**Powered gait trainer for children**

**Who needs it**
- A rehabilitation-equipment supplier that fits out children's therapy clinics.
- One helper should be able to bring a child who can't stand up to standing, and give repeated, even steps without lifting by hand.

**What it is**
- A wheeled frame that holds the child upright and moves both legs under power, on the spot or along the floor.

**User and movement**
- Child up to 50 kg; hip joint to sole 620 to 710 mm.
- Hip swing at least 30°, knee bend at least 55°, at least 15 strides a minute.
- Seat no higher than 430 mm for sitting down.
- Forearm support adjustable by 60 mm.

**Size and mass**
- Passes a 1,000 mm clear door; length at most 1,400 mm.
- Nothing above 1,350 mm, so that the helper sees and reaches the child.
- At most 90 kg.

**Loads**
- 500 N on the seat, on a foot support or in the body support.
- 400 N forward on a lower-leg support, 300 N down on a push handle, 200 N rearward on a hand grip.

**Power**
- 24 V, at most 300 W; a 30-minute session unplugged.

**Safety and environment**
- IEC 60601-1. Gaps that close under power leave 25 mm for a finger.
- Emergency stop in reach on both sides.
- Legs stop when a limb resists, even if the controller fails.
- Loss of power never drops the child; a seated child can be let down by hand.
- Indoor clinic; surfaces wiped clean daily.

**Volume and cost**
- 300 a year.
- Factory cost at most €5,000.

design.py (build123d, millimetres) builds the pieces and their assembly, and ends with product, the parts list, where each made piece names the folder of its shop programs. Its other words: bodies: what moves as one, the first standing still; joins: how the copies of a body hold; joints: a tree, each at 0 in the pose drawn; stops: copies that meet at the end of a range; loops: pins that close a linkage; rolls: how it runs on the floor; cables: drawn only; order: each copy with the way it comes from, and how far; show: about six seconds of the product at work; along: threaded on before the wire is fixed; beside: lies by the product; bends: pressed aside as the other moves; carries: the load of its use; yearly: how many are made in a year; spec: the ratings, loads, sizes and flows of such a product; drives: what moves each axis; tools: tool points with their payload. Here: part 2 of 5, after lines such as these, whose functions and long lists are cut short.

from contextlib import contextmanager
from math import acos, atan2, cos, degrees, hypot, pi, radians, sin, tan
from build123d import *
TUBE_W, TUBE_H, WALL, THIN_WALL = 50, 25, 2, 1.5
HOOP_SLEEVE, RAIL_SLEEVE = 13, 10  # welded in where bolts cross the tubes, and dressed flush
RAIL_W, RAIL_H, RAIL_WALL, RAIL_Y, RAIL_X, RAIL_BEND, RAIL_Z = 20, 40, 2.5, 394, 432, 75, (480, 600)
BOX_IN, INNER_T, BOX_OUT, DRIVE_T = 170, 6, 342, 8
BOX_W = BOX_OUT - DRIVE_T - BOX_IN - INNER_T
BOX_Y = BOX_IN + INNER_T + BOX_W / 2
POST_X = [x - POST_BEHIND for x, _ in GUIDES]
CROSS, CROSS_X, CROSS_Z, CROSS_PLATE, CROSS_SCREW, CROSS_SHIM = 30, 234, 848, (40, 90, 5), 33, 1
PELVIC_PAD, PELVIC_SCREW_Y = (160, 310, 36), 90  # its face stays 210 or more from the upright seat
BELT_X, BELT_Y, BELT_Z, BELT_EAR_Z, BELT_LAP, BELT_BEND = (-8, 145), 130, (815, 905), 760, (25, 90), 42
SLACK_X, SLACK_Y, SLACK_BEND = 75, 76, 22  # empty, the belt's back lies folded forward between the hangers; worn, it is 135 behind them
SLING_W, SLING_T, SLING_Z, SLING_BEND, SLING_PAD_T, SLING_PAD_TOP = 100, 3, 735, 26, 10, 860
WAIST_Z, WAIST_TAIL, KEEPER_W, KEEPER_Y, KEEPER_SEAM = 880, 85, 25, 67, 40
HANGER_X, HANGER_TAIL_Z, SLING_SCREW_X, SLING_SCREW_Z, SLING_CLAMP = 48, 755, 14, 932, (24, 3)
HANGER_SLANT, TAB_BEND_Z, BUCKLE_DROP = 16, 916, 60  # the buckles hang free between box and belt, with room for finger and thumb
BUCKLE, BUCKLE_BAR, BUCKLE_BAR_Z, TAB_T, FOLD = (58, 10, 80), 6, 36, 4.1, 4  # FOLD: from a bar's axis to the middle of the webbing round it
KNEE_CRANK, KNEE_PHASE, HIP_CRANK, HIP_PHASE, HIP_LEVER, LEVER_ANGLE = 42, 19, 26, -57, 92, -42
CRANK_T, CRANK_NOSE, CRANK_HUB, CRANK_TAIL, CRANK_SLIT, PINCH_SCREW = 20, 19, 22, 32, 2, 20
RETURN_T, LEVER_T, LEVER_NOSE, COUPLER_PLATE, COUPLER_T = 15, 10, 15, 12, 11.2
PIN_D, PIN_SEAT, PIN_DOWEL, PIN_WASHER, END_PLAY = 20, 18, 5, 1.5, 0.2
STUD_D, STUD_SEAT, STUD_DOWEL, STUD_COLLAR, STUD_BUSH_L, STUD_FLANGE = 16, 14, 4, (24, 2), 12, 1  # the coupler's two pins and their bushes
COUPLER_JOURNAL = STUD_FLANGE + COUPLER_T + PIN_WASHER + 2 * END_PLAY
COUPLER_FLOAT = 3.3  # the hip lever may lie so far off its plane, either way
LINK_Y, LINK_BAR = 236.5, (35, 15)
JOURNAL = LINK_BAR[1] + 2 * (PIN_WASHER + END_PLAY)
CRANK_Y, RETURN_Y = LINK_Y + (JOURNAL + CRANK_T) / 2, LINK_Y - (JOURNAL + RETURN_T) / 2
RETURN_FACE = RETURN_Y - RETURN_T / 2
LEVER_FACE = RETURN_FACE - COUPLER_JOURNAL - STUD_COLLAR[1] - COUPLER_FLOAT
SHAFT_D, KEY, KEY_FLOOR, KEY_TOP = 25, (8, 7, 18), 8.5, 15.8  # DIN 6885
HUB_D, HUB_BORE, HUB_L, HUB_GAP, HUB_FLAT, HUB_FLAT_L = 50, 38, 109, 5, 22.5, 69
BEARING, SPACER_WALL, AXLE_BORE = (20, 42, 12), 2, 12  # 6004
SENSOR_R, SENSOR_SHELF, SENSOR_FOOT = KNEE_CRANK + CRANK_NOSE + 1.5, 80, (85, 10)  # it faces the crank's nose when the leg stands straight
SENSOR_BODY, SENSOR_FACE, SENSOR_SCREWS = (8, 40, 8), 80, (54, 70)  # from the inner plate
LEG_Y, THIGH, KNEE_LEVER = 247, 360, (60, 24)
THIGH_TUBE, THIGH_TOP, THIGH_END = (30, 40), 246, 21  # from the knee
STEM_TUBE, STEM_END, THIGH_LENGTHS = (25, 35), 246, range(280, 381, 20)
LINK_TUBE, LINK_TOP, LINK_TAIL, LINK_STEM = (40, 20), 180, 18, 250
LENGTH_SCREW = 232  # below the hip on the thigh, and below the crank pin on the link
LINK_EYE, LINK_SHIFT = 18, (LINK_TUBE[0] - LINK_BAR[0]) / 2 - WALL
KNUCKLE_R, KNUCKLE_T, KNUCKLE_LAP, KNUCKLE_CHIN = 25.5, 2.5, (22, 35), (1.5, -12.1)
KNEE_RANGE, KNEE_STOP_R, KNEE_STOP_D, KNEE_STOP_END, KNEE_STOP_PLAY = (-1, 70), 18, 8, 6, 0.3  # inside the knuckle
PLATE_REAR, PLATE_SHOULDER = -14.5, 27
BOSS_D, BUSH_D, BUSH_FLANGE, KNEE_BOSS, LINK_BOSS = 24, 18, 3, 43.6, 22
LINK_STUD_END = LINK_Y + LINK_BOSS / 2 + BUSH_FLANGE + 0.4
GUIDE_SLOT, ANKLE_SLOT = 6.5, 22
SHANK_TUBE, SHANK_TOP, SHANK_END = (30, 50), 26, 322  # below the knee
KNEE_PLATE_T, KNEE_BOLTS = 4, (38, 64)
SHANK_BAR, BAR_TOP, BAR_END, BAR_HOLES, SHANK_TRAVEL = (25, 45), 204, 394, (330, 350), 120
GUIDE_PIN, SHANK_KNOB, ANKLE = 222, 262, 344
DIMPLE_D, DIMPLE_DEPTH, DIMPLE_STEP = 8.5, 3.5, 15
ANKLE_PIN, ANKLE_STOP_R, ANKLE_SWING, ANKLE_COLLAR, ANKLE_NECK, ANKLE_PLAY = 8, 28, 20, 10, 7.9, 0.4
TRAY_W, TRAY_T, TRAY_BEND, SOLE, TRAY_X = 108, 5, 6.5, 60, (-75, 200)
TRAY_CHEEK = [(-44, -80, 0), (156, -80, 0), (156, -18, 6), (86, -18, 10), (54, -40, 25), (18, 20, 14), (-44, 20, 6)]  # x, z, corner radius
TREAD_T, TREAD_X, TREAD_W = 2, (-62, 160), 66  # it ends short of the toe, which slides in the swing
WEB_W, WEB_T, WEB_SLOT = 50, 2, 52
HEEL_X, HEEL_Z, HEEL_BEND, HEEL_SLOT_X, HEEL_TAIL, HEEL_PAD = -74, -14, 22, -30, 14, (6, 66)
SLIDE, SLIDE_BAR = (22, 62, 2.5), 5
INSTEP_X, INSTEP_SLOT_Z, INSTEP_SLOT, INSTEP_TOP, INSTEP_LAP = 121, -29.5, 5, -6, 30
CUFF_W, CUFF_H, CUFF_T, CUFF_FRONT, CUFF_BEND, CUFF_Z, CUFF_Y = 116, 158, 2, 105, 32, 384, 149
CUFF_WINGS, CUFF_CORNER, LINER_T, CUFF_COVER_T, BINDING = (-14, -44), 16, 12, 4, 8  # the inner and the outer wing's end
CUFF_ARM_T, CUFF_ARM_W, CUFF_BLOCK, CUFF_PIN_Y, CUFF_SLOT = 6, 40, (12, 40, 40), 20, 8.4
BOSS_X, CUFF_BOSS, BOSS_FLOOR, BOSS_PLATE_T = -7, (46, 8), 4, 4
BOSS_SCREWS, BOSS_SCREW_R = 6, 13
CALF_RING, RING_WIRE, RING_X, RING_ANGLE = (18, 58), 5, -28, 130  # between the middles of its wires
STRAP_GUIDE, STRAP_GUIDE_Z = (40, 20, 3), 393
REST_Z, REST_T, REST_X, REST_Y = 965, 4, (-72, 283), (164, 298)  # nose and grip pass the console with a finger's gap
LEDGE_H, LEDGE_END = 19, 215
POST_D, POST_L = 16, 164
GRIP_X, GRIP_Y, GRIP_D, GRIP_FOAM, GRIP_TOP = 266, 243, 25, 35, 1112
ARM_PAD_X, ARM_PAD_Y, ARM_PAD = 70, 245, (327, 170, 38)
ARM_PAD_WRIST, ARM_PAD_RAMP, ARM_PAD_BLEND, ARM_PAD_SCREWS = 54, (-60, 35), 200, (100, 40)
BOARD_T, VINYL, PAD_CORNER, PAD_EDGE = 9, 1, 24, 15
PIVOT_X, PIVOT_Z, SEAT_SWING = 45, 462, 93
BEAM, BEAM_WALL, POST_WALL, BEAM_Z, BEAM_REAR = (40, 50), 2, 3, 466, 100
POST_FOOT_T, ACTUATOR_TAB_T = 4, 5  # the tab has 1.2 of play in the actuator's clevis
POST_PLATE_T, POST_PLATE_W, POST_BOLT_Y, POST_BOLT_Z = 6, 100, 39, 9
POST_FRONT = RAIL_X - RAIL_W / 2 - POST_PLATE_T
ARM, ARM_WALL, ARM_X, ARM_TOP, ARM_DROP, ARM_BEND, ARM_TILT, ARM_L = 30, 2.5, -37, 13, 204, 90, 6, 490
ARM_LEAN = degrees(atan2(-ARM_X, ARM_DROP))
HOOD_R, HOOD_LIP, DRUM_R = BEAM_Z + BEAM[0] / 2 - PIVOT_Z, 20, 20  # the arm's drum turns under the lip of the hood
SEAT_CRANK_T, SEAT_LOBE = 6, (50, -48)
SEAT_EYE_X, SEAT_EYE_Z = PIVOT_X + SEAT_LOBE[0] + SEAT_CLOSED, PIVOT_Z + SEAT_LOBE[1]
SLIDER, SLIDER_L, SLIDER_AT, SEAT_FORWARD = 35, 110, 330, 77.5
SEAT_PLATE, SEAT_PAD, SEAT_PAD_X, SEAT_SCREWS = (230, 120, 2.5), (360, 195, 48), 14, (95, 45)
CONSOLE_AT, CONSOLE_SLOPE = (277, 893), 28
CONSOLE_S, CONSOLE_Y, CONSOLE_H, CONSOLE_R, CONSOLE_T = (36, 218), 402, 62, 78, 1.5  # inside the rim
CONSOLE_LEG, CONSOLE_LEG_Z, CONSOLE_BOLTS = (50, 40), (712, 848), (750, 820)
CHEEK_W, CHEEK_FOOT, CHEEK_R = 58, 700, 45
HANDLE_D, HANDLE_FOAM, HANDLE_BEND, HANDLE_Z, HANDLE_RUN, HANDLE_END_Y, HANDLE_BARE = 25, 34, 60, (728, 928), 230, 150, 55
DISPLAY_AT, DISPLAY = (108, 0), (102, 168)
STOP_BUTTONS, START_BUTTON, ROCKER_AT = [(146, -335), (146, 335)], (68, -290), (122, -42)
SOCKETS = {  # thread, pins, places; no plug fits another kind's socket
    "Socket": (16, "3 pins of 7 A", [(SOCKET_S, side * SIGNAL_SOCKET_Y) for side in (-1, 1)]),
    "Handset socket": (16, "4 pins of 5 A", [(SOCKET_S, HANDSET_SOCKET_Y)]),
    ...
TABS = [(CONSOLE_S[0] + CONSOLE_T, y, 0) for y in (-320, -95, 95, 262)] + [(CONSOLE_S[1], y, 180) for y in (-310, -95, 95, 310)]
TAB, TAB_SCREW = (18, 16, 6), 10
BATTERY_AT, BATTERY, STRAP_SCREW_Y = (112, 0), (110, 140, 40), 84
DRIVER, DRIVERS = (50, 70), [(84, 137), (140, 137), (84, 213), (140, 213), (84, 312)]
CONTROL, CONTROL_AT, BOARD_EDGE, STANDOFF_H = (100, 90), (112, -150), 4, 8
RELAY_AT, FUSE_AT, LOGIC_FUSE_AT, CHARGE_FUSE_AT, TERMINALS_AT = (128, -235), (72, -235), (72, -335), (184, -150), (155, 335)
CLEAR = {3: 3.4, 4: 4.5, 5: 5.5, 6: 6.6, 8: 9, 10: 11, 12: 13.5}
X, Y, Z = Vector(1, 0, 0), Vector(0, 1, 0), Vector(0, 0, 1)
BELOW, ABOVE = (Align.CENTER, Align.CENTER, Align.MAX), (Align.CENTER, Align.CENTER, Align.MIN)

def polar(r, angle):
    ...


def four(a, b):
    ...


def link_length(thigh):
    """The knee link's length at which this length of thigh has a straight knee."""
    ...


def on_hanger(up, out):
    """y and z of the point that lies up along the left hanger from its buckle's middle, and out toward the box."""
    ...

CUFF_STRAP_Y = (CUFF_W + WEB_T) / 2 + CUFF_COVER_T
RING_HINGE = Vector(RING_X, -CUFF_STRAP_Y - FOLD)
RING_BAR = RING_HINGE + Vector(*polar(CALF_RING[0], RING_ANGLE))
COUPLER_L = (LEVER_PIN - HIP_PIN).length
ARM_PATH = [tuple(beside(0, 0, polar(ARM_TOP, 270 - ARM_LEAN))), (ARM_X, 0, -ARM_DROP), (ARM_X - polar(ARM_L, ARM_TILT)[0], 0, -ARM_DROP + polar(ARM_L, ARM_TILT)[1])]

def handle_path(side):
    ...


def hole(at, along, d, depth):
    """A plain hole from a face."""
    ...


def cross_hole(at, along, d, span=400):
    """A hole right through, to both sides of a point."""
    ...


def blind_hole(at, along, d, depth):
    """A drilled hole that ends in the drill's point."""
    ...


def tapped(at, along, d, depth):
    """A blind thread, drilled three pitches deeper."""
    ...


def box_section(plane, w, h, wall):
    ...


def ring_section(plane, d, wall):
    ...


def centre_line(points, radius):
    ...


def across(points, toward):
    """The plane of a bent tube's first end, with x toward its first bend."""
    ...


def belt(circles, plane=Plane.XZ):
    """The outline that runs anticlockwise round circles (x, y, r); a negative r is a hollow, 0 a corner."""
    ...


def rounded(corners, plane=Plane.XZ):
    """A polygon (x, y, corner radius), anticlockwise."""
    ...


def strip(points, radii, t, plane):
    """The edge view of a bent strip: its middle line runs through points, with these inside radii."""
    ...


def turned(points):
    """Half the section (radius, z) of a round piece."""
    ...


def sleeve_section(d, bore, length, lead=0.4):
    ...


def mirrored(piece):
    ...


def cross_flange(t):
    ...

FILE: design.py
def make_cross_shim():
    """Left out or doubled to suit the welded frame's width, so that the bar doesn't strain the lift's guides"""
    return cross_flange(CROSS_SHIM)


# ================================================================ harness: a belt in two halves, a buckled strap round both, and a sling between the legs
def slack_back(out, t):
    """The left half of the belt's back, from its fold outward, for a layer of thickness t that begins out from the belt's inside: corners and inside radii."""
    d = out + t / 2 - SLING_T
    return [(SLACK_X - d, SLACK_Y - d), (BELT_X[0] - d, SLACK_Y - d), (BELT_X[0] - d, BELT_Y + d)], [SLACK_BEND + SLING_T - out - t] + [SLACK_BEND + out] * 2


def both_sides(left, radii, t, plane):
    """The edge view of a strip whose right half mirrors its left."""
    return strip([(x, -y) for x, y in left[::-1]] + left, radii[::-1] + radii, t, plane)


def make_front_belt():
    """Drawn up between the legs on the sling; its ends tuck into the rear belt, and it hangs on the waist strap by two keepers."""
    y = BELT_Y - 1.5 * SLING_T
    with BuildPart() as half:
        extrude(both_sides([(BELT_X[1] - SLING_T / 2, y), (BELT_LAP[0], y)], [BELT_BEND], SLING_T, Plane.XY.offset(BELT_Z[0])), BELT_Z[1] - BELT_Z[0], dir=Z)
    return half.part


def make_rear_belt():
    """Round the back and both hips, with an ear on each side for its hanger."""
    (x0, x1), ear = (BELT_X[0] - 10, BELT_X[1] + 10), (HANGER_X - WEB_W / 2, HANGER_X + WEB_W / 2)
    back, radii = slack_back(0, SLING_T)
    with BuildPart() as half:
        extrude(both_sides(back + [(BELT_LAP[1], back[-1][1])], radii, SLING_T, Plane.XY.offset(BELT_EAR_Z)), BELT_Z[1] - BELT_EAR_Z, dir=Z)
        for a, b in ((x0, ear[0]), (ear[1], x1)):
            extrude(rounded([(a, HANGER_TAIL_Z, 0), (b, HANGER_TAIL_Z, 0), (b, BELT_Z[0], 4), (a, BELT_Z[0], 4)]), BOX_IN, both=True, mode=Mode.SUBTRACT)
        with Locations((HANGER_X, 0, BELT_Z[0])):
            Box(2 * WEB_W, SLACK_Y + BELT_Y, BELT_Z[0], align=BELOW, mode=Mode.SUBTRACT)
    return half.part


def make_waist_strap():
    """Sewn all along the rear belt, led through the keepers, and locked in both halves of the front buckle; its tails set the girth."""
    (back, radii), x, turn = slack_back(SLING_T, WEB_T), BELT_X[1] + WEB_T / 2, BUCKLE_BAR_Z - FOLD
    left = back + [(x, back[-1][1]), (x, turn), (x + 2 * FOLD, turn), (x + 2 * FOLD, WAIST_TAIL)]
    with BuildPart() as strap:
        extrude(both_sides(left, radii + [BELT_BEND + SLING_T, WEB_T, WEB_T], WEB_T, Plane.XY), WEB_W / 2, both=True)
    return strap.part


def make_belt_keeper():
    """Folded over both edges of the front belt, and box-stitched to its inside."""
    inner, (z0, z1) = BELT_X[1] - SLING_T - WEB_T / 2, (BELT_Z[0] - 1.5 * WEB_T, BELT_Z[1] + 1.5 * WEB_T)
    line = [(inner, z0 + KEEPER_SEAM), (inner, z0), (inner + 2 * FOLD, z0), (inner + 2 * FOLD, z1), (inner, z1), (inner, z1 - KEEPER_SEAM)]
    with BuildPart() as keeper:
        extrude(strip(line, [WEB_T] * 4, WEB_T, Plane.XZ), KEEPER_W / 2, both=True)
    return keeper.part


def sling_layer(inset, t, top):
    x0, x1, low = SLACK_X + SLING_T + inset + t / 2, BELT_X[1] - SLING_T - inset - t / 2, SLING_Z + inset + t / 2
    with BuildPart() as layer:
        extrude(strip([(x0, top), (x0, low), (x1, low), (x1, top)], [SLING_BEND - inset - t] * 2, t, Plane.XZ), SLING_W / 2, both=True)
    return layer.part


def make_pelvic_sling():
    return sling_layer(0, SLING_T, BELT_Z[1])


def make_sling_pad():
    """Vinyl-faced foam, bonded into the sling where the child sits."""
    return sling_layer(SLING_T, SLING_PAD_T, SLING_PAD_TOP)


def make_sling_hanger():
    """Box-stitched to the belt's ear and led over the bar of the buckle's tongue; its tail sets the harness's height."""
    def down_to(y, out, end):
        top = on_hanger(FOLD - BUCKLE_BAR_Z, out)
        return [top, (y, top[1] - (top[0] - y) / tan(radians(HANGER_SLANT))), (y, end)]

    line = down_to(BELT_Y + WEB_T / 2, -FOLD, BELT_EAR_Z)[::-1] + down_to(BELT_Y + WEB_T / 2 + FOLD, FOLD, HANGER_TAIL_Z)
    with BuildPart() as hanger:
        extrude(strip(line, [FOLD, WEB_T, WEB_T, FOLD], WEB_T, Plane.YZ), WEB_W / 2, both=True)
    return hanger.part


def make_sling_tab():
    """A loop sewn round the bar of the buckle's socket, with both ends under the clamp."""
    back, lap, top = BOX_IN - WEB_T / 2, BOX_IN - TAB_T + WEB_T / 2, SLING_SCREW_Z + 16
    eye = [on_hanger(BUCKLE_BAR_Z - FOLD, FOLD), on_hanger(BUCKLE_BAR_Z - FOLD, -FOLD), on_hanger(BUCKLE_BAR_Z + BUCKLE_BAR, -FOLD)]
    line = [(back, top), (back, TAB_BEND_Z), *eye, (lap, TAB_BEND_Z), (lap, top)]
    with BuildPart() as tab:
        extrude(strip(line, [FOLD, WEB_T, WEB_T, FOLD, FOLD], WEB_T, Plane.YZ), WEB_W / 2, both=True)
        for x in (-SLING_SCREW_X, SLING_SCREW_X):
            cross_hole((x, BOX_IN, SLING_SCREW_Z), Y, CLEAR[5])
    return tab.part


def make_sling_clamp():
    with BuildPart() as clamp:
        with BuildSketch(Plane.XZ):
            RectangleRounded(WEB_W, SLING_CLAMP[0], 5)
        extrude(amount=SLING_CLAMP[1] / 2, both=True)
        for x in (-SLING_SCREW_X, SLING_SCREW_X):
            cross_hole((x, 0, 0), Y, CLEAR[5])
    return clamp.part


# ================================================================ gait drive; cranks and levers point along z
def crank_blank():
    hub, (x, z) = (0, 6, CRANK_HUB), (CRANK_HUB - 4, 4 - CRANK_TAIL)
    with BuildPart() as blank:
        extrude(belt([(x, z, 4), hub, (0, KNEE_CRANK, CRANK_NOSE), hub, (-x, z, 4)]), CRANK_T / 2, both=True)
        cross_hole((0, 0, 0), Y, SHAFT_D)
    return blank.part


def make_crank():
    """Keyed, and clamped on the gear shaft against its shoulder."""
    with BuildPart() as crank:
        add(crank_blank())
        Box(KEY[0], CRANK_T, KEY_TOP, align=ABOVE, mode=Mode.SUBTRACT)
        Box(CRANK_SLIT, CRANK_T, CRANK_TAIL, align=BELOW, mode=Mode.SUBTRACT)
        hole((0, 0, -PINCH_SCREW), X, CLEAR[8], CRANK_HUB)
        hole((0, 0, -PINCH_SCREW), -X, 8, CRANK_HUB)  # M8
        cross_hole((0, 0, KNEE_CRANK), Y, PIN_SEAT)
        cross_hole((0, 0, KNEE_CRANK), X, PIN_DOWEL)
    return crank.part


def make_crank_pin():
    """Pressed into both webs up to its shoulders; the crank's end is up."""
    r, seat, half = PIN_D / 2 - 0.01, PIN_SEAT / 2 + 0.02, JOURNAL / 2
    end = lambda length: [(r - 0.3, half), (seat, half), (seat, half + length - 1), (seat - 0.5, half + length - 0.5), (0, half + length - 0.5)]
    with BuildPart() as pin:
        revolve(turned([(x, -z) for x, z in end(RETURN_T)[::-1]] + [(r, 0.3 - half), (r, half - 0.3)] + end(CRANK_T)), Axis.Z)
        for y in (CRANK_Y, RETURN_Y):
            cross_hole((0, 0, y - LINK_Y), X, PIN_DOWEL)
    return pin.part


def make_return_crank():
    """In the crank's own coordinates; it carries the hip's pin."""
    z, x = polar(HIP_CRANK, KNEE_PHASE - HIP_PHASE)
    with BuildPart() as crank:
        extrude(belt([(0, KNEE_CRANK, CRANK_NOSE), (x, z, LEVER_NOSE)]), RETURN_T / 2, both=True)
        cross_hole((0, 0, KNEE_CRANK), Y, PIN_SEAT)
        cross_hole((0, 0, KNEE_CRANK), X, PIN_DOWEL)
        cross_hole((x, 0, z), Y, STUD_SEAT)
        cross_hole((x, 0, z), X, STUD_DOWEL)
    return crank.part


def make_coupler(t=COUPLER_T):
    """Ground on both faces. The return crank's pin alone sets its plane; on the lever's pin it floats."""
    with BuildPart() as coupler:
        extrude(belt([(0, 0, LEVER_NOSE), (0, COUPLER_L, LEVER_NOSE)]), t / 2, both=True)
        for z in (0, COUPLER_L):
            cross_hole((0, 0, z), Y, STUD_D + 2)  # H7 for a wrapped bush
    return coupler.part


def web_stud(web, outside):
    """A pin that is pressed 0.04 tight into a web, up to its shoulder at z = 0, and cross-pinned there."""
    seat = STUD_SEAT / 2 + 0.02
    with BuildPart() as stud:
        revolve(turned([*outside, (seat, 0), (seat, web - 1), (seat - 0.5, web - 0.5), (0, web - 0.5)]), Axis.Z)
        cross_hole((0, 0, web / 2), X, STUD_DOWEL)
    return stud.part


def make_coupler_pin():
    r, head, neck = STUD_D / 2 - 0.015, STUD_COLLAR[0] / 2, -COUPLER_JOURNAL  # f7, for a bush to ISO 3547
    end = neck - STUD_COLLAR[1]
    return web_stud(RETURN_T, [(0, end), (head - 0.4, end), (head, end + 0.4), (head, neck), (r, neck), (r, 0)])


def make_lever_pin():
    r, collar, neck = STUD_D / 2 - 0.015, STUD_COLLAR[0] / 2, -STUD_COLLAR[1]  # f7, for a bush to ISO 3547
    end = LEVER_FACE + COUPLER_FLOAT - RETURN_FACE
    return web_stud(LEVER_T, [(0, end), (r - 0.5, end), (r, end + 0.5), (r, neck), (collar - 0.3, neck), (collar, neck + 0.3), (collar, 0)])


def axle_blank():
    r, collar, end = BEARING[0] / 2 - 0.01, BOX_W - HUB_L - HUB_GAP, BOX_W + INNER_T - 0.5
    with BuildPart() as axle:
        revolve(turned([(0, 0.5 - DRIVE_T), (r - 0.5, 0.5 - DRIVE_T), (r, 1 - DRIVE_T), (r, 0), (12.5, 0), (12.5, collar), (r, collar), (r, end - 1), (r - 1, end), (0, end)]), Axis.Z)
        tapped((0, 0, 0.5 - DRIVE_T), Z, 8, 16)
    return axle.part


def make_hip_axle():
    with BuildPart() as axle:
        add(axle_blank())
        blind_hole((0, 0, BOX_W + INNER_T - 0.5), -Z, AXLE_BORE, 120)  # lightens it
    return axle.part


def make_axle_spacer():
    with BuildPart() as spacer:
        revolve(sleeve_section(26, BEARING[0] + 0.1, HUB_GAP), Axis.Z)
    return spacer.part


def make_bearing_spacer():
    with BuildPart() as spacer:
        extrude(ring_section(Plane.XY, 25, SPACER_WALL), HUB_L / 2 - BEARING[2], both=True)
    return spacer.part


def make_hip_hub(stock=0):
    """stock: what stays in the bearing seats until lever and stem are welded on."""
    r, seat, half = HUB_D / 2, BEARING[1] / 2 - 0.01 - stock, HUB_L / 2  # N7: the outer rings turn under load
    end = [(r, half - 0.5), (r - 0.5, half), (seat + stock + 0.5, half), (seat, half - 0.5 - stock), (seat, half - BEARING[2]), (HUB_BORE / 2, half - BEARING[2])]
    with BuildPart() as hub:
        revolve(turned(end + [(x, -z) for x, z in end[::-1]]), Axis.Z)
        with Locations((HUB_FLAT + 5, 0, 0)):  # the thigh stem stands on this flat
            Box(10, HUB_D, HUB_FLAT_L, mode=Mode.SUBTRACT)
    return hub.part


def make_hip_lever():
    with BuildPart() as lever:
        extrude(belt([(0, 0, HUB_D / 2 + 7), (0, HIP_LEVER, LEVER_NOSE)]), LEVER_T / 2, both=True)
        cross_hole((0, 0, 0), Y, HUB_D + 0.4)
        cross_hole((0, 0, 52), Y, 22)  # lightens it
        cross_hole((0, 0, HIP_LEVER), Y, STUD_SEAT)
        cross_hole((0, 0, HIP_LEVER), X, STUD_DOWEL)
    return lever.part


def make_sensor_bracket():
    with BuildPart() as bracket:
        extrude(strip([(-SENSOR_SHELF, 1), (-1, 1), (-1, 22)], [2], 2, Plane.YZ), 18, both=True)
        for y in SENSOR_SCREWS:
            cross_hole((0, -y, 0), Z, CLEAR[3])
        with BuildSketch(Plane.XZ):  # slots, to set the sensor's gap
            with Locations(*[(side * SENSOR_FOOT[1], SENSOR_FOOT[0] - SENSOR_R - SENSOR_BODY[2]) for side in (-1, 1)]):
                SlotCenterToCenter(3, CLEAR[4], rotation=90)
        extrude(amount=4, both=True, mode=Mode.SUBTRACT)
    return bracket.part


# ================================================================ legs; thigh and shank have their origin on the knee axis
def make_thigh_stem():
    with BuildPart() as stem:
        extrude(box_section(Plane.XY.offset(-STEM_END), *STEM_TUBE, WALL), STEM_END - HUB_FLAT)
        hole((STEM_TUBE[0] / 2, 0, -LENGTH_SCREW), -X, 11, WALL)  # M8 rivet nut
    return stem.part


def make_thigh_tube():
    with BuildPart() as tube:
        extrude(box_section(Plane.XY.offset(THIGH_END), *THIGH_TUBE, WALL), THIGH_TOP - THIGH_END)
        for length in THIGH_LENGTHS:  # the screw's place in this open row shows the size that is set
            hole((THIGH_TUBE[0] / 2, 0, length - LENGTH_SCREW), -X, 8.5, WALL)
    return tube.part


def make_knuckle_cheek():
    """One on each side of the thigh's end; they carry the knee's boss."""
    play = degrees(KNEE_STOP_PLAY / KNEE_STOP_R)
    with BuildPart() as cheek:
        with BuildSketch(Plane.XZ):
            Circle(KNUCKLE_R)
            Rectangle(*KNUCKLE_LAP, align=(Align.CENTER, Align.MIN))
            with Locations((THIGH_TUBE[0] / 2, 0)):
                Rectangle(KNUCKLE_R, 2 * KNUCKLE_R, align=(Align.MIN, Align.CENTER), mode=Mode.SUBTRACT)
            fillet(vertices(), 3)
            Circle(BOSS_D / 2 + 0.05, mode=Mode.SUBTRACT)
            with BuildLine(mode=Mode.PRIVATE) as way:  # the knee stop's slot, whose ends limit the knee
                CenterArc((0, 0), KNEE_STOP_R, 270 - KNEE_RANGE[1] + play, KNEE_RANGE[1] - KNEE_RANGE[0] - 2 * play)
            SlotArc(way.edge(), KNEE_STOP_D + 2 * KNEE_STOP_PLAY, mode=Mode.SUBTRACT)
        extrude(amount=KNUCKLE_T / 2, both=True)
    return cheek.part


def make_knuckle_wrap():
    """Closes the knuckle. It is round about the knee's axis, so that the gap to the shank stays too narrow for a finger at every angle."""
    front, t = THIGH_TUBE[0] / 2, THIN_WALL
    chin, rear, (dx, dz) = front - KNUCKLE_CHIN[0], THIGH_END - hypot(KNUCKLE_R, KNUCKLE_R), polar(t, -45)
    outside = [(rear, THIGH_END, 0), (0, 0, KNUCKLE_R), (*KNUCKLE_CHIN, chin), (front, THIGH_END, 0)]
    inside = [(front - t, THIGH_END, 0), (*KNUCKLE_CHIN, t - chin), (0, 0, t - KNUCKLE_R), (rear + dx, THIGH_END + dz, 0)]
    with BuildPart() as wrap:
        extrude(belt(outside + inside), THIGH_TUBE[1] / 2, both=True)
    return wrap.part


def make_knee_stop():
    """Shut in between the shank's two plates, it runs through the slots of the knuckle"""
    r, neck, half = KNEE_STOP_D / 2, KNEE_STOP_END / 2 - 0.03, SHANK_TUBE[1] / 2 - 0.3
    end = [(r, half), (neck, half), (neck, half + KNEE_PLATE_T - 0.4), (neck - 0.4, half + KNEE_PLATE_T), (0, half + KNEE_PLATE_T)]
    with BuildPart() as stop:
        revolve(turned([(x, -z) for x, z in end[::-1]] + end), Axis.Z)
    return stop.part


def make_knee_boss():
    with BuildPart() as boss:
        revolve(sleeve_section(BOSS_D - 0.1, BUSH_D, KNEE_BOSS), Axis.Z)
    return boss.part


def make_link_tube():
    with BuildPart() as tube:
        extrude(box_section(Plane.XY.offset(-LINK_TAIL), *LINK_TUBE, WALL), LINK_TAIL + LINK_TOP)
        cross_hole((0, 0, 0), Y, BOSS_D)
        for thigh in THIGH_LENGTHS:  # hole for hole beside the thigh's row
            hole((LINK_TUBE[0] / 2, 0, link_length(thigh) - LENGTH_SCREW), -X, 8.2, WALL)
    return tube.part


def make_link_boss():
    with BuildPart() as boss:
        revolve(sleeve_section(BOSS_D - 0.1, BUSH_D, LINK_BOSS), Axis.Z)
    return boss.part


def make_link_stem():
    """Hangs on the crank pin and lies against the tube's front wall"""
    with BuildPart() as stem:
        with BuildSketch(Plane.XY.offset(-LINK_STEM)):
            with Locations((LINK_SHIFT, 0)):
                RectangleRounded(*LINK_BAR, 1)
        extrude(amount=LINK_STEM + LINK_EYE)
        with BuildSketch(Plane.XZ):
            Rectangle(2 * LINK_TUBE[0], LINK_TUBE[0], align=(Align.CENTER, Align.MIN))
            Circle(CRANK_NOSE, mode=Mode.SUBTRACT)
        extrude(amount=LINK_BAR[1], both=True, mode=Mode.SUBTRACT)
        cross_hole((0, 0, 0), Y, PIN_D + 3)  # H7 for a wrapped bush
        tapped((LINK_SHIFT + LINK_BAR[0] / 2, 0, -LENGTH_SCREW), -X, 8, 16)
    return stem.part


def make_link_stud():
    length = LINK_STUD_END - (LEG_Y - SHANK_TUBE[1] / 2 - KNEE_PLATE_T + 1)
    with BuildPart() as stud:
        revolve(turned([(0, 0), (5.5, 0), (5.98, 0.5), (5.98, length - 0.5), (5.5, length), (0, length)]), Axis.Z)
        tapped((0, 0, 0), Z, 6, 13)
    return stud.part


def knee_holes():
    """For the pivot, the stop and the shank's two bolts."""
    cross_hole((0, 0, 0), Y, 12)
    cross_hole((0, 0, -KNEE_STOP_R), Y, KNEE_STOP_END)
    for z in KNEE_BOLTS:
        cross_hole((0, 0, -z), Y, 8.2)


def make_knee_lever():
    with BuildPart() as plate:
        extrude(belt([(-10, -72, 8), (10, -72, 8), (55, -32, -36), (70, 18, 16), (64, 34, 16), (PLATE_REAR + 24, PLATE_SHOULDER, 24), (-4, 0, 22)]), KNEE_PLATE_T / 2, both=True)
        knee_holes()
        cross_hole((KNEE_LEVER[0], 0, KNEE_LEVER[1]), Y, 12)
    return plate.part


def make_knee_plate():
    with BuildPart() as plate:
        extrude(belt([(0, -KNEE_BOLTS[1], 16), (12, PLATE_SHOULDER, 9), (PLATE_REAR + 9, PLATE_SHOULDER, 9), (0, 0, 21)]), KNEE_PLATE_T / 2, both=True)
        knee_holes()
    return plate.part


def make_shank_tube_left():
    with BuildPart() as tube:
        extrude(box_section(Plane.XY.offset(-SHANK_END), *SHANK_TUBE, WALL), SHANK_END - SHANK_TOP)
        for z in KNEE_BOLTS:
            cross_hole((0, 0, -z), Y, 8.2)
        hole((SHANK_TUBE[0] / 2, 0, -SHANK_KNOB), -X, CLEAR[8], WALL)
        with BuildSketch(Plane.YZ.offset(-SHANK_TUBE[0] / 2)):  # its ends stop the bar's pin
            with Locations((0, -GUIDE_PIN + SHANK_TRAVEL / 2)):
                SlotOverall(SHANK_TRAVEL + 6, GUIDE_SLOT, rotation=90)
        extrude(amount=WALL, mode=Mode.SUBTRACT)
        with BuildSketch(Plane.XZ.offset(SHANK_TUBE[1] / 2)):  # way for the ankle
            with Locations((0, -ANKLE + SHANK_TRAVEL / 2)):
                SlotCenterToCenter(SHANK_TRAVEL, ANKLE_SLOT, rotation=90)
        extrude(amount=-WALL, mode=Mode.SUBTRACT)
    return tube.part


def make_shank_tube_right():
    return mirrored(make_shank_tube_left())


def make_shank_bar():
    with BuildPart() as bar:
        with BuildSketch(Plane.XY.offset(-BAR_END)):
            RectangleRounded(*SHANK_BAR, 2)
        extrude(amount=BAR_END - BAR_TOP)
        cross_hole((0, 0, -ANKLE), Y, 8)  # M8
        cross_hole((0, 0, -ANKLE - ANKLE_STOP_R), Y, ANKLE_PIN)
        for drop in range(DIMPLE_STEP, SHANK_TRAVEL + 1, DIMPLE_STEP):  # the knob's stud seats in these; at full length the bar hangs on its pin
            blind_hole((SHANK_BAR[0] / 2, 0, -SHANK_KNOB - drop), -X, DIMPLE_D, DIMPLE_DEPTH)
        cross_hole((0, 0, -GUIDE_PIN), X, 6)
        for y in (-12.5, 12.5):  # lighten it
            blind_hole((0, y, -BAR_TOP), -Z, 14, 120)
        for z in BAR_HOLES:
            blind_hole((-SHANK_BAR[0] / 2, 0, -z), X, 4, 5)
    return bar.part


def make_ankle_bush():
    end = ANKLE_COLLAR + ANKLE_NECK
    with BuildPart() as bush:
        revolve(turned([(4.1, 0), (9.7, 0), (10, 0.3), (10, ANKLE_COLLAR), (5.97, ANKLE_COLLAR), (5.97, end - 0.3), (5.67, end), (4.1, end)]), Axis.Z)
    return bush.part

def make_foot_tray_left():
    """The outer cheek hangs on the ankle; the inner one has only the straps' slots."""
    y, low, flat = TRAY_W / 2 - TRAY_T / 2, -SOLE - TRAY_T / 2, TRAY_W / 2 - TRAY_T - TRAY_BEND - 3
    play = degrees(ANKLE_PLAY / 2 / ANKLE_STOP_R)
    with BuildPart() as tray:
        extrude(strip([(-y, 30), (-y, low), (y, low), (y, 30)], [TRAY_BEND] * 2, TRAY_T, Plane.YZ), TRAY_X[1], both=True)
        extrude(rounded(TRAY_CHEEK), TRAY_W, both=True, mode=Mode.INTERSECT)
        sole = [(TRAY_X[0], -flat, 28), (TRAY_X[1], -flat, 30), (TRAY_X[1], flat, 30), (TRAY_X[0], flat, 28)]
        extrude(rounded(sole, Plane.XY.offset(low)), TRAY_T / 2, both=True)
        with BuildSketch(Plane.XZ):
            Circle(6)
            with BuildLine(mode=Mode.PRIVATE) as way:  # the level tray rests on this slot's end, and can only tip toe-up
                CenterArc((0, 0), ANKLE_STOP_R, 270 - play, 2 * play - ANKLE_SWING)
            SlotArc(way.edge(), ANKLE_PIN + ANKLE_PLAY)
        extrude(amount=-TRAY_W, mode=Mode.SUBTRACT)
        with BuildSketch(Plane.XZ):
            with Locations((HEEL_SLOT_X, HEEL_Z)):
                RectangleRounded(2 * FOLD + WEB_T + 1, WEB_SLOT, 1)
            with Locations((INSTEP_X, INSTEP_SLOT_Z)):
                RectangleRounded(WEB_SLOT, INSTEP_SLOT, 1)
        extrude(amount=TRAY_W, both=True, mode=Mode.SUBTRACT)
    return tray.part


def make_foot_tray_right():
    return mirrored(make_foot_tray_left())


def make_tread():
    """Grips the floor under the standing foot"""
    (x0, x1), y = TREAD_X, TREAD_W / 2
    with BuildPart() as tread:
        extrude(rounded([(x0, -y, 20), (x1, -y, 20), (x1, y, 20), (x0, y, 20)], Plane.XY), TREAD_T, dir=-Z)
    return tread.part


def make_heel_strap():
    """Each end goes out through its cheek, round the bar of a slide and back in, and is sewn down."""
    y, x0, x1, out = TRAY_W / 2 - TRAY_T - WEB_T, HEEL_SLOT_X - FOLD, HEEL_SLOT_X + FOLD, TRAY_W / 2 + SLIDE[2] + WEB_T
    left = [(HEEL_X, y), (x0, y), (x0, out), (x1, out), (x1, y + WEB_T - TAB_T), (HEEL_SLOT_X - HEEL_TAIL, y + WEB_T - TAB_T)]
    with BuildPart() as strap:
        extrude(both_sides(left, [HEEL_BEND] + [WEB_T] * 4, WEB_T, Plane.XY.offset(HEEL_Z)), WEB_W / 2, both=True)
    return strap.part


def make_heel_pad():
    t, high = HEEL_PAD
    y = TRAY_W / 2 - TRAY_T - 1.5 * WEB_T - t / 2
    with BuildPart() as pad:
        extrude(both_sides([(HEEL_X + (WEB_T + t) / 2, y), (HEEL_SLOT_X - HEEL_TAIL - 1, y)], [HEEL_BEND - t], t, Plane.XY.offset(HEEL_Z + WEB_W / 2)), high, dir=-Z)
    return pad.part


def instep_half(top):
    """Sewn in a loop round the bar over the cheek's slot."""
    y, low = TRAY_W / 2 + WEB_T / 2, INSTEP_SLOT_Z + INSTEP_SLOT / 2 - 1.5 * WEB_T
    lap = top + WEB_T - TAB_T
    line = [(-INSTEP_LAP - 1, lap), (2 * FOLD - y, lap), (2 * FOLD - y, low), (-y, low), (-y, top), (INSTEP_LAP, top)]
    with BuildPart() as strap:
        extrude(strip(line, [FOLD, WEB_T, WEB_T, 8], WEB_T, Plane.YZ), WEB_W / 2, both=True)
    return strap.part


def make_instep_strap():
    """Loop-faced webbing."""
    return instep_half(INSTEP_TOP - WEB_T)


def make_instep_flap():
    """Hook-faced webbing, which closes on the strap."""
    return instep_half(INSTEP_TOP)


def make_cuff_arm():
    x = CUFF_FRONT + CUFF_BLOCK[0] + CUFF_ARM_T / 2
    with BuildPart() as arm:
        extrude(strip([(-8, -CUFF_ARM_T / 2), (x, -CUFF_ARM_T / 2), (x, -114)], [9], CUFF_ARM_T, Plane.XY), CUFF_ARM_W / 2, both=True)
        with BuildSketch(Plane.YZ.offset(x)):
            with Locations((CUFF_Y - LEG_Y + SHANK_TUBE[1] / 2 - 8, 0)):
                SlotCenterToCenter(20 + CUFF_PIN_Y, CUFF_SLOT)
        extrude(amount=CUFF_ARM_T, both=True, mode=Mode.SUBTRACT)
    return arm.part


def cuff_layer(inset, t, grow=0):
    """A layer of thickness t, inset from the shell's outside; grow widens it all round. Its long wing lies toward +y, at the shank."""
    x, y, z, r = CUFF_FRONT - inset - t / 2, CUFF_W / 2 - inset - t / 2, CUFF_H / 2 + grow, CUFF_CORNER + grow
    inner, outer = (end - grow for end in CUFF_WINGS)
    with BuildPart() as layer:
        extrude(strip([(inner, -y), (x, -y), (x, y), (outer, y)], [CUFF_BEND + CUFF_T - inset - t] * 2, t, Plane.XY), z, both=True)
        fillet([edge for edge in layer.edges().filter_by(Axis.Y) if edge.center().X < 0], r)
    return layer.part


def boss_screws():
    return [polar(BOSS_SCREW_R, 360 * k / BOSS_SCREWS) for k in range(BOSS_SCREWS)]


def boss_holes():
    for x, z in boss_screws():
        cross_hole((BOSS_X + x, CUFF_W / 2, z), Y, CLEAR[4], 10)


def make_cuff_shell():
    with BuildPart() as shell:
        add(cuff_layer(0, CUFF_T))
        boss_holes()
    return shell.part


def make_cuff_liner():
    with BuildPart() as liner:
        add(cuff_layer(CUFF_T, LINER_T))
        hole((BOSS_X, 0, 0), Y, CUFF_BOSS[0] + 2, CUFF_W)
    return liner.part


def make_cuff_cover():
    """Pads the outside as far as the shank, with a window for the block."""
    with BuildPart() as cover:
        add(cuff_layer(-CUFF_COVER_T, CUFF_COVER_T))
        with Locations((BOSS_X + WEB_SLOT / 2, 0, 0)):
            Box(CUFF_W, CUFF_W, CUFF_H, align=(Align.MAX, Align.MIN, Align.CENTER), mode=Mode.SUBTRACT)
        with Locations((CUFF_FRONT, 0, 0)):
            Box(2 * CUFF_BLOCK[0], CUFF_BLOCK[1] + 2, CUFF_BLOCK[2] + 2, mode=Mode.SUBTRACT)
    return cover.part


def make_cuff_binding():
    """Runs round the edges of liner, shell and cover."""
    t = CUFF_COVER_T + CUFF_T + LINER_T
    with BuildPart() as binding:
        add(cuff_layer(-CUFF_COVER_T, t, BINDING))
        fillet([edge for edge in binding.edges() if abs(edge.length - t) > 0.01 and abs(edge.length - CUFF_H - 2 * BINDING) > 0.01], BINDING - 1)
        add(cuff_layer(-CUFF_COVER_T - 1, t + 2), mode=Mode.SUBTRACT)
    return binding.part


def boss_blank():
    r, high = CUFF_BOSS[0] / 2, CUFF_BOSS[1]
    with BuildPart() as boss:
        revolve(turned([(7, 0), (r - 0.5, 0), (r, 0.5), (r, high - 1.5), (r - 1.5, high), (r - 4, high), (r - 5, high - 1), (r - 5, BOSS_FLOOR), (7, BOSS_FLOOR)]), Axis.Z)
    return boss.part


def make_cuff_boss():
    """Clamps the calf strap to the shell; its rim shields the screws' heads, and lies 4 under the liner's face."""
    with BuildPart() as boss:
        add(boss_blank())
        for x, y in boss_screws():
            cross_hole((x, y, 0), Z, CLEAR[4])
    return boss.part


def make_boss_plate():
    """Behind the strap, tapped for the boss's screws"""
    with BuildPart() as plate:
        Cylinder(CUFF_BOSS[0] / 2 - 2, BOSS_PLATE_T, align=ABOVE)
        for x, y in boss_screws():
            cross_hole((x, y, 0), Z, 4)
    return plate.part


def make_cuff_block():
    with BuildPart() as block:
        with BuildSketch(Plane.YZ):
            RectangleRounded(CUFF_BLOCK[1], CUFF_BLOCK[2], 3)
        extrude(amount=CUFF_BLOCK[0])
        cross_hole((0, -CUFF_PIN_Y / 2, 0), X, 8)  # M8
        cross_hole((0, CUFF_PIN_Y / 2, 0), X, 8)  # for the pin that runs in the arm's slot and keeps the cuff upright
    return block.part


def make_strap_guide():
    reach, high, t = STRAP_GUIDE
    x, y = -(SHANK_TUBE[0] + t) / 2, -(SHANK_TUBE[1] + t) / 2
    with BuildPart() as guide:
        extrude(strip([(x, -GUIDE_SLOT), (x, y), (-reach, y)], [t], t, Plane.XY), high / 2, both=True)
        extrude(rounded([(-reach, -high / 2, 6), (0, -high / 2, 0), (0, high / 2, 0), (-reach, high / 2, 6)]), SHANK_TUBE[1], both=True, mode=Mode.INTERSECT)
    return guide.part


def calf_strap(line, radii):
    """Webbing that is clamped behind the cuff's boss, and climbs over the binding."""
    y, end = (CUFF_W + WEB_T) / 2, CUFF_WINGS[1]
    start = [(BOSS_X + WEB_W / 2, y), (end + 12, y), (end + 2, CUFF_STRAP_Y)]
    with BuildPart() as strap:
        extrude(strip(start + line, [FOLD, FOLD] + radii, WEB_T, Plane.XY), WEB_W / 2, both=True)
        boss_holes()
    return strap.part


def make_right_calf_strap():
    """Loop-faced webbing with a sewn-on hook end: from the outer wall round the calf, through the ring, and back 70 on itself."""
    first, back, turn, rear = RING_BAR.X + FOLD, RING_BAR.X - FOLD, RING_BAR.Y - (RING_WIRE + WEB_T) / 2, CUFF_WINGS[1] - BINDING - FOLD
    lap = rear + WEB_T - TAB_T
    line = [(rear, CUFF_STRAP_Y), (rear, turn + 40), (first, turn + 12), (first, turn), (back, turn), (back, turn + 12), (lap, turn + 36), (lap, 114), (-12, 137)]
    return calf_strap(line, [8, FOLD, FOLD, WEB_T, WEB_T, FOLD, FOLD, 30])


def make_left_calf_strap():
    out = [Vector(x, y) for x, y in ((-66, CUFF_STRAP_Y), (-104, 112), (-182, 73))]
    a, b = ((q - p).normalized() for p, q in zip(out, out[1:]))
    m, n = Z.cross(a) * (2 * FOLD), Z.cross(b) * (2 * FOLD)
    corner = out[1] + (m + n) / (1 + a.dot(b))
    return calf_strap([(p.X, p.Y) for p in (*out, out[2] + n, corner, corner - a * 42)], [30, 40, WEB_T, WEB_T, 40 - 2 * FOLD])


def make_ring_tab():
    """Doubled round the calf strap's ring, and box-stitched to the cuff's cover"""
    turn, lap = RING_X - (RING_WIRE + WEB_T) / 2, WEB_T - CUFF_STRAP_Y - TAB_T
    line = [(WEB_W, -CUFF_STRAP_Y), (turn, -CUFF_STRAP_Y), (turn, RING_HINGE.Y - FOLD), (turn + 9, RING_HINGE.Y - FOLD), (turn + 19, lap), (WEB_W, lap)]
    with BuildPart() as tab:
        extrude(strip(line, [WEB_T, WEB_T, FOLD, FOLD], WEB_T, Plane.XY), WEB_W / 2, both=True)
    return tab.part


# ================================================================ pads: plywood, foam and a vinyl cover
def cushion(size, inset, floor, wrist=None):
    """The body of a pad from the height floor up, inset from its outside; an arm pad rises to its wrist."""
    length, width, high = size
    with BuildPart() as body:
        with BuildSketch(Plane.XY.offset(floor)):
            RectangleRounded(length - 2 * inset, width - 2 * inset, PAD_CORNER - inset)
        extrude(amount=(wrist or high) - inset - floor)
        if wrist:
            slide = inset * tan(atan2(wrist - high, ARM_PAD_RAMP[1] - ARM_PAD_RAMP[0]) / 2)
            hollow = [(-length, high - inset, 0), (ARM_PAD_RAMP[0] + slide, high - inset, ARM_PAD_BLEND + inset), (ARM_PAD_RAMP[1] + slide, wrist - inset, ARM_PAD_BLEND - inset), (length, wrist - inset, 0), (length, wrist + 20, 0), (-length, wrist + 20, 0)]
            extrude(rounded(hollow), width, both=True, mode=Mode.SUBTRACT)
        walls = [f for f in body.faces() if abs(f.normal_at().Z) < 0.01]
        fillet([e for f in walls for e in f.edges() if e.bounding_box().min.Z > floor + 1], PAD_EDGE - inset)
    return body.part


def pad_board(size, holes):
    with BuildPart() as board:
        with BuildSketch():
            RectangleRounded(size[0] - 2 * VINYL, size[1] - 2 * VINYL, PAD_CORNER - VINYL)
            with Locations(*holes):  # M6 tee nuts
                Circle(4, mode=Mode.SUBTRACT)
        extrude(amount=BOARD_T)
    return board.part


def pad_cover(size, wrist=None):
    with BuildPart() as cover:
        add(cushion(size, 0, 0, wrist))
        add(cushion(size, VINYL, -1, wrist), mode=Mode.SUBTRACT)
    return cover.part


def make_arm_board():
    return pad_board(ARM_PAD, four(*ARM_PAD_SCREWS))


def make_arm_foam():
    return cushion(ARM_PAD, VINYL, BOARD_T, ARM_PAD_WRIST)


def make_arm_cover():
    return pad_cover(ARM_PAD, ARM_PAD_WRIST)


def make_seat_board():
    return pad_board(SEAT_PAD, four(*SEAT_SCREWS))


def make_seat_foam():
    return cushion(SEAT_PAD, VINYL, BOARD_T)


def make_seat_cover():
    return pad_cover(SEAT_PAD)


def make_pelvic_board():
    return pad_board(PELVIC_PAD, [(0, -PELVIC_SCREW_Y), (0, PELVIC_SCREW_Y)])


def make_pelvic_foam():
    return cushion(PELVIC_PAD, VINYL, BOARD_T)


def make_pelvic_cover():
    return pad_cover(PELVIC_PAD)


# ================================================================ forearm rests; the plate's origin lies under the pad's middle
def make_rest_plate_left():
    """Its inner edge is folded down to a ledge, which closes the gap over the hip box."""
    (x0, x1), (y0, y1), end = (x - ARM_PAD_X for x in REST_X), (y - ARM_PAD_Y for y in REST_Y), LEDGE_END - ARM_PAD_X
    grip, root = (GRIP_X - ARM_PAD_X, GRIP_Y - ARM_PAD_Y), y0 + 15
    with BuildPart() as plate:
        extrude(belt([(x0, root, 0), (end, root, 0), (*grip, x1 - grip[0]), (end - 10, y1 - 20, 20), (x0 + 30, y1 - 30, 30)], Plane.XY), REST_T / 2, both=True)
        extrude(strip([(root, 0), (y0 + REST_T / 2, 0), (y0 + REST_T / 2, REST_T / 2 - LEDGE_H)], [2 * REST_T], REST_T, Plane.YZ.offset(x0)), end - x0, dir=X)
        for x, y in four(*ARM_PAD_SCREWS):
            cross_hole((x, y, 0), Z, CLEAR[6])
        for x in POST_X:
            cross_hole((x - ARM_PAD_X, BOX_Y - ARM_PAD_Y, 0), Z, POST_D + 0.1)
        cross_hole((*grip, 0), Z, 8)  # vents the grip
        with BuildSketch():  # the pad's board spans this window
            with Locations((0, -13)):
                RectangleRounded(176, 88, 15)
        extrude(amount=REST_T, both=True, mode=Mode.SUBTRACT)
    return plate.part


def make_rest_plate_right():
    return mirrored(make_rest_plate_left())


def make_rest_post():
    r = POST_D / 2
    with BuildPart() as post:
        revolve(turned([(r - WALL, -POST_L), (r - 1, -POST_L), (r, 1 - POST_L), (r, 0.5), (r - 1, 1.5), (r - WALL, 1.5)]), Axis.Z)
    return post.part


def make_grip_tube():
    with BuildPart() as tube:
        extrude(ring_section(Plane.XY, GRIP_D, THIN_WALL), GRIP_TOP - REST_Z - REST_T - 4)
    return tube.part


# ================================================================ seat; arm, cranks and forks have their origin on the pivot
def make_post_plate():
    half, rise = POST_PLATE_W / 2, (RAIL_Z[1] - RAIL_Z[0]) / 2
    right = [(half, -rise - 20, 5), (half, -rise + 20, 5), (32, -rise + 28, 6), (32, rise - 28, 6), (half, rise - 20, 5), (half, rise + 20, 5)]
    with BuildPart() as plate:
        extrude(rounded(right + [(-y, z, r) for y, z, r in right[::-1]], Plane.YZ), POST_PLATE_T)
        for z0 in (-rise, rise):
            cross_hole((0, 0, z0), X, 30)  # between post and rail, where it carries nothing
            for y, z in four(POST_BOLT_Y, POST_BOLT_Z):
                cross_hole((0, y, z0 + z), X, CLEAR[6])
    return plate.part


def make_seat_post():
    with BuildPart() as post:
        extrude(box_section(Plane.XY, *BEAM, POST_WALL), RAIL_Z[1] + RAIL_H / 2 - BEAM_Z + BEAM[0] / 2 - POST_FOOT_T)
    return post.part


def make_post_foot():
    """Closes the post, and backs the beam's lower wall and the actuator's tab."""
    with BuildPart() as foot:
        with BuildSketch():
            RectangleRounded(*BEAM, POST_WALL + 1)
        extrude(amount=POST_FOOT_T)
    return foot.part


def make_seat_beam():
    with BuildPart() as beam:
        extrude(box_section(Plane.YZ, BEAM[1], BEAM[0], BEAM_WALL), POST_FRONT - BEAM[0] - BEAM_REAR)
    return beam.part


def make_seat_fork():
    """A side of the hood, flush with the beam's top."""
    x, low = BEAM_REAR - PIVOT_X + 45, HOOD_R - BEAM[0]
    with BuildPart() as fork:
        extrude(belt([(0, 0, HOOD_R), (x, low + 4, 4), (x, HOOD_R - 4, 4)]), KNEE_PLATE_T / 2, both=True)
        cross_hole((0, 0, 0), Y, 12)
    return fork.part


def rolled_strip(r, start, end, lead):
    """The edge view of sheet that is rolled round the origin at the inside radius r, anticlockwise from start to end, after a straight lead."""
    with BuildSketch(Plane.XZ) as section:
        with BuildLine():
            inner, outer = (CenterArc((0, 0), r, start, end - start), CenterArc((0, 0), r + THIN_WALL, start, end - start))
            back = Vector(*polar(lead, start - 90))
            Polyline(inner @ 0, inner @ 0 + back, outer @ 0 + back, outer @ 0)
            Line(inner @ 1, outer @ 1)
        make_face()
    return section.sketch


def make_seat_hood():
    """Carries the beam's top on between the forks, and over the arm's drum."""
    with BuildPart() as hood:
        extrude(rolled_strip(HOOD_R - THIN_WALL, 90, 90 + HOOD_LIP, BEAM_REAR - PIVOT_X), BEAM[1] / 2, both=True)
    return hood.part


def make_arm_drum():
    """Rolled over the heads of both cranks; it closes the hood's round nose."""
    with BuildPart() as drum:
        extrude(rolled_strip(DRUM_R, 75, 219 - ARM_LEAN, 4), BEAM[1] / 2 - 1, both=True)
    return drum.part


def make_actuator_tab():
    top = BEAM_Z - BEAM[0] / 2 - SEAT_EYE_Z
    with BuildPart() as tab:
        extrude(belt([(0, 0, 11), (50, top - 20, 4), (52, top, 0), (-8, top, 0)]), ACTUATOR_TAB_T / 2, both=True)
        cross_hole((0, 0, 0), Y, 10.1)
    return tab.part


def make_seat_arm():
    with BuildPart() as arm:
        sweep(box_section(across(ARM_PATH, -X), ARM, ARM, ARM_WALL), centre_line(ARM_PATH, ARM_BEND))
    return arm.part


def make_seat_crank():
    with BuildPart() as crank:
        extrude(belt([(0, 0, DRUM_R), (*polar(DRUM_R + 3.1, 233 - ARM_LEAN), -3), (*polar(66, 270 - ARM_LEAN), 11), (*SEAT_LOBE, 14)]), SEAT_CRANK_T / 2, both=True)
        cross_hole((0, 0, 0), Y, BOSS_D + 0.1)
        cross_hole((SEAT_LOBE[0], 0, SEAT_LOBE[1]), Y, 10.1)
    return crank.part


def make_seat_slider():
    with BuildPart() as slider:
        extrude(box_section(Plane.YZ, SLIDER, SLIDER, WALL), SLIDER_L / 2, both=True)
        hole((0, 0, -SLIDER / 2), Z, CLEAR[8], WALL)
    return slider.part


def make_seat_plate():
    with BuildPart() as plate:
        with BuildSketch():
            RectangleRounded(SEAT_PLATE[0], SEAT_PLATE[1], 15)
            with Locations(*four(*SEAT_SCREWS)):
                Circle(CLEAR[6] / 2, mode=Mode.SUBTRACT)
            with Locations((0, -38), (0, 38)):  # lightening windows
                SlotOverall(150, 22, mode=Mode.SUBTRACT)
        extrude(amount=SEAT_PLATE[2])
    return plate.part


# ================================================================ console
def console_outline(inset, rear, z):
    s1, y = CONSOLE_S[1] - inset, CONSOLE_Y - inset
    return rounded([(rear, -y, 0), (s1, -y, CONSOLE_R - inset), (s1, y, CONSOLE_R - inset), (rear, y, 0)], Plane.XY.offset(z))


def board_holes(size):
    return four(size[0] / 2 - BOARD_EDGE, size[1] / 2 - BOARD_EDGE)


def make_console_top():
    with BuildPart() as top:
        extrude(console_outline(0, CONSOLE_S[0], -CONSOLE_T), CONSOLE_T, dir=Z)
        with BuildSketch():
            with Locations(DISPLAY_AT):
                RectangleRounded(DISPLAY[0] + 1, DISPLAY[1] + 1, 1.5)
            with Locations(*STOP_BUTTONS, START_BUTTON):  # IEC 60947-5-1, 22 mm
                Circle(22.3 / 2)
        extrude(amount=-CONSOLE_T, mode=Mode.SUBTRACT)
    return top.part


def make_console_rim():
    """One band round the nose and along both sides, which runs on down the towers as two cheeks."""
    s, y, front = CONSOLE_S[1] + CONSOLE_T / 2, CONSOLE_Y + CONSOLE_T / 2, CONSOLE_S[1] + 2 * CONSOLE_T
    down, ahead = (Vector(*polar(1, angle - CONSOLE_SLOPE)) for angle in (270, 0))
    heel = down * (CONSOLE_AT[1] - CHEEK_FOOT)
    toe = heel + ahead * CHEEK_W
    throat = toe - down * ((toe.Y + CONSOLE_H) / down.Y)
    with BuildPart() as rim:
        extrude(strip([(heel.X - 1, -y), (s, -y), (s, y), (heel.X - 1, y)], [CONSOLE_R] * 2, CONSOLE_T, Plane.XY), -toe.Y, both=True)
        side = [(0, 0, CHEEK_R), (heel.X, heel.Y, 3), (toe.X, toe.Y, CHEEK_R), (throat.X, throat.Y, 8), (front, -CONSOLE_H, 0), (front, 0, 0)]
        extrude(rounded(side), y + CONSOLE_T, both=True, mode=Mode.INTERSECT)
        with Locations((ROCKER_AT[0], -y, ROCKER_AT[1])):  # 19 x 13 rocker switch
            Box(19.2, 2 * CONSOLE_T, 12.9, mode=Mode.SUBTRACT)
    return rim.part


def make_console_back():
    with BuildPart() as back:
        with Locations((CONSOLE_S[0] + CONSOLE_T / 2, 0, -CONSOLE_T)):
            Box(CONSOLE_T, 2 * CONSOLE_Y, CONSOLE_H - CONSOLE_T, align=BELOW)
    return back.part


def make_console_tab():
    with BuildPart() as tab:
        extrude(rounded([(0, -TAB[1] / 2, 0), (TAB[0], -TAB[1] / 2, 5), (TAB[0], TAB[1] / 2, 5), (0, TAB[1] / 2, 0)], Plane.XY), TAB[2], dir=Z)
        cross_hole((TAB_SCREW, 0, 0), Z, 4)
    return tab.part


def make_console_floor():
    screws = [(s + polar(TAB_SCREW, turn)[0], y) for s, y, turn in TABS] + [(BATTERY_AT[0], side * STRAP_SCREW_Y) for side in (-1, 1)]
    screws += [(s + 20, y) for s, y in (RELAY_AT, FUSE_AT, LOGIC_FUSE_AT, CHARGE_FUSE_AT)] + [(TERMINALS_AT[0] + side * 33, TERMINALS_AT[1]) for side in (-1, 1)]
    posts = [(s + a, y + b) for (s, y), size in [(at, DRIVER) for at in DRIVERS] + [(CONTROL_AT, CONTROL)] for a, b in board_holes(size)]
    with BuildPart() as floor:
        extrude(console_outline(0.5, CONSOLE_S[0] + CONSOLE_T + 0.5, -CONSOLE_H), CONSOLE_T, dir=Z)
        with BuildSketch(Plane.XY.offset(-CONSOLE_H)):
            for places, d in (*[(places, d + 0.2) for d, _, places in SOCKETS.values()], (screws, CLEAR[4]), (posts, 4.2)):  # sockets, screws, standoffs
                with Locations(*places):
                    Circle(d / 2)
            with Locations(*[(s, y) for s in (170, 178, 186, 194) for y in (5, 70)]):  # vents
                SlotOverall(50, 3, rotation=90)
        extrude(amount=CONSOLE_T, mode=Mode.SUBTRACT)
    return floor.part


def make_console_leg():
    with BuildPart() as leg:
        extrude(box_section(Plane.XY, *CONSOLE_LEG, WALL), CONSOLE_LEG_Z[1] - CONSOLE_LEG_Z[0])
        for z in CONSOLE_BOLTS:
            hole((-CONSOLE_LEG[0] / 2, 0, z - CONSOLE_LEG_Z[0]), X, CLEAR[8], WALL)
            hole((CONSOLE_LEG[0] / 2, 0, z - CONSOLE_LEG_Z[0]), -X, 18, WALL)
    return leg.part


def make_console_leg_cap():
    """Closes the leg's top round the handle"""
    with BuildPart() as cap:
        with BuildSketch():
            RectangleRounded(*CONSOLE_LEG, WALL + 1)
            with Locations((-CONSOLE_LEG[0] / 2, 0)):
                SlotCenterToCenter(HANDLE_D + 2 * WALL, HANDLE_D + 5, mode=Mode.SUBTRACT)
        extrude(amount=WALL)
    return cap.part


def push_handle(side):
    with BuildPart() as handle:
        sweep(ring_section(across(handle_path(side), X), HANDLE_D, WALL), centre_line(handle_path(side), HANDLE_BEND))
        for z in CONSOLE_BOLTS:
            cross_hole((0, 0, z - HANDLE_Z[0]), X, HOOP_SLEEVE + 0.2, 2 * HANDLE_D)
    return handle.part


def make_push_handle_left():
    return push_handle(1)


def make_push_handle_right():
    return push_handle(-1)


def make_battery_strap():
    y, top, end = BATTERY[1] / 2 + 0.95, BATTERY[2] + CONSOLE_T / 2, STRAP_SCREW_Y + 8
    line = [(-end, CONSOLE_T / 2), (-y, CONSOLE_T / 2), (-y, top), (y, top), (y, CONSOLE_T / 2), (end, CONSOLE_T / 2)]
    with BuildPart() as strap:
        extrude(strip(line, [1.5] * 4, CONSOLE_T, Plane.YZ), 15, both=True)
        for side in (-1, 1):
            cross_hole((0, side * STRAP_SCREW_Y, 0), Z, CLEAR[4])
    return strap.part


def circuit_board(size):
    with BuildPart() as board:
        with BuildSketch():
            Rectangle(*size)
            with Locations(*board_holes(size)):
                Circle(1.6, mode=Mode.SUBTRACT)
        extrude(amount=1.6)
    return board.part


def make_driver_board():
    return circuit_board(DRIVER)


def make_control_board():
    return circuit_board(CONTROL)


# ================================================================ standard parts
SOCKET = {3: 2.5, 4: 3, 5: 4, 6: 5, 8: 6, 10: 8}
NUT_FLATS = {4: 7, 6: 10, 8: 13, 10: 16}


def shank_points(d, length):
    return [(0, -length), (d / 2 - 0.1 * d, -length), (d / 2, 0.1 * d - length)]


def hexagon(z, flats):
    with BuildSketch(Plane.XY.offset(z)) as section:
        RegularPolygon(flats / 2, 6, major_radius=False)
    return section.sketch


def make_button_screw(d, length):
    head, high, key = {4: (7.6, 2.2, 2.5), 5: (9.5, 2.75, 3), 6: (10.5, 3.3, 4), 8: (14, 4.4, 5)}[d]
    with BuildPart() as screw:
        revolve(turned([*shank_points(d, length), (d / 2, 0), (head / 2, 0), (head / 2, 0.2 * high), (0.41 * head, 0.65 * high), (0.3 * head, 0.9 * high), (0.22 * head, high), (0, high)]), Axis.Z)
        extrude(hexagon(high, key), -0.6 * high, mode=Mode.SUBTRACT)
    return screw.part


def make_cap_screw(d, length):
    head = {3: 5.5, 6: 10, 8: 13}[d]
    with BuildPart() as screw:
        revolve(turned([*shank_points(d, length), (d / 2, 0), (head / 2, 0), (head / 2, 0.9 * d), (head / 2 - 0.1 * d, d), (0, d)]), Axis.Z)
        extrude(hexagon(d, SOCKET[d]), -0.55 * d, mode=Mode.SUBTRACT)
    return screw.part


def make_countersunk_screw(d, length):
    with BuildPart() as screw:
        revolve(turned([*shank_points(d, length), (d / 2, -0.62 * d), (1.12 * d, 0), (0, 0)]), Axis.Z)
        extrude(hexagon(0, SOCKET[d] - 1), -0.4 * d, mode=Mode.SUBTRACT)
    return screw.part


def make_shoulder_screw(d, length):
    """ISO 7379; the origin lies under the head."""
    thread, tail, head, high = {10: (8, 13, 16, 7), 12: (10, 16, 18, 8)}[d]
    with BuildPart() as screw:
        revolve(turned([*shank_points(thread, length + tail), (thread / 2, -length), (d / 2 - 0.02, -length), (d / 2 - 0.02, 0), (head / 2, 0), (head / 2, high), (0, high)]), Axis.Z)
        extrude(hexagon(high, d / 2), -4.5, mode=Mode.SUBTRACT)
    return screw.part
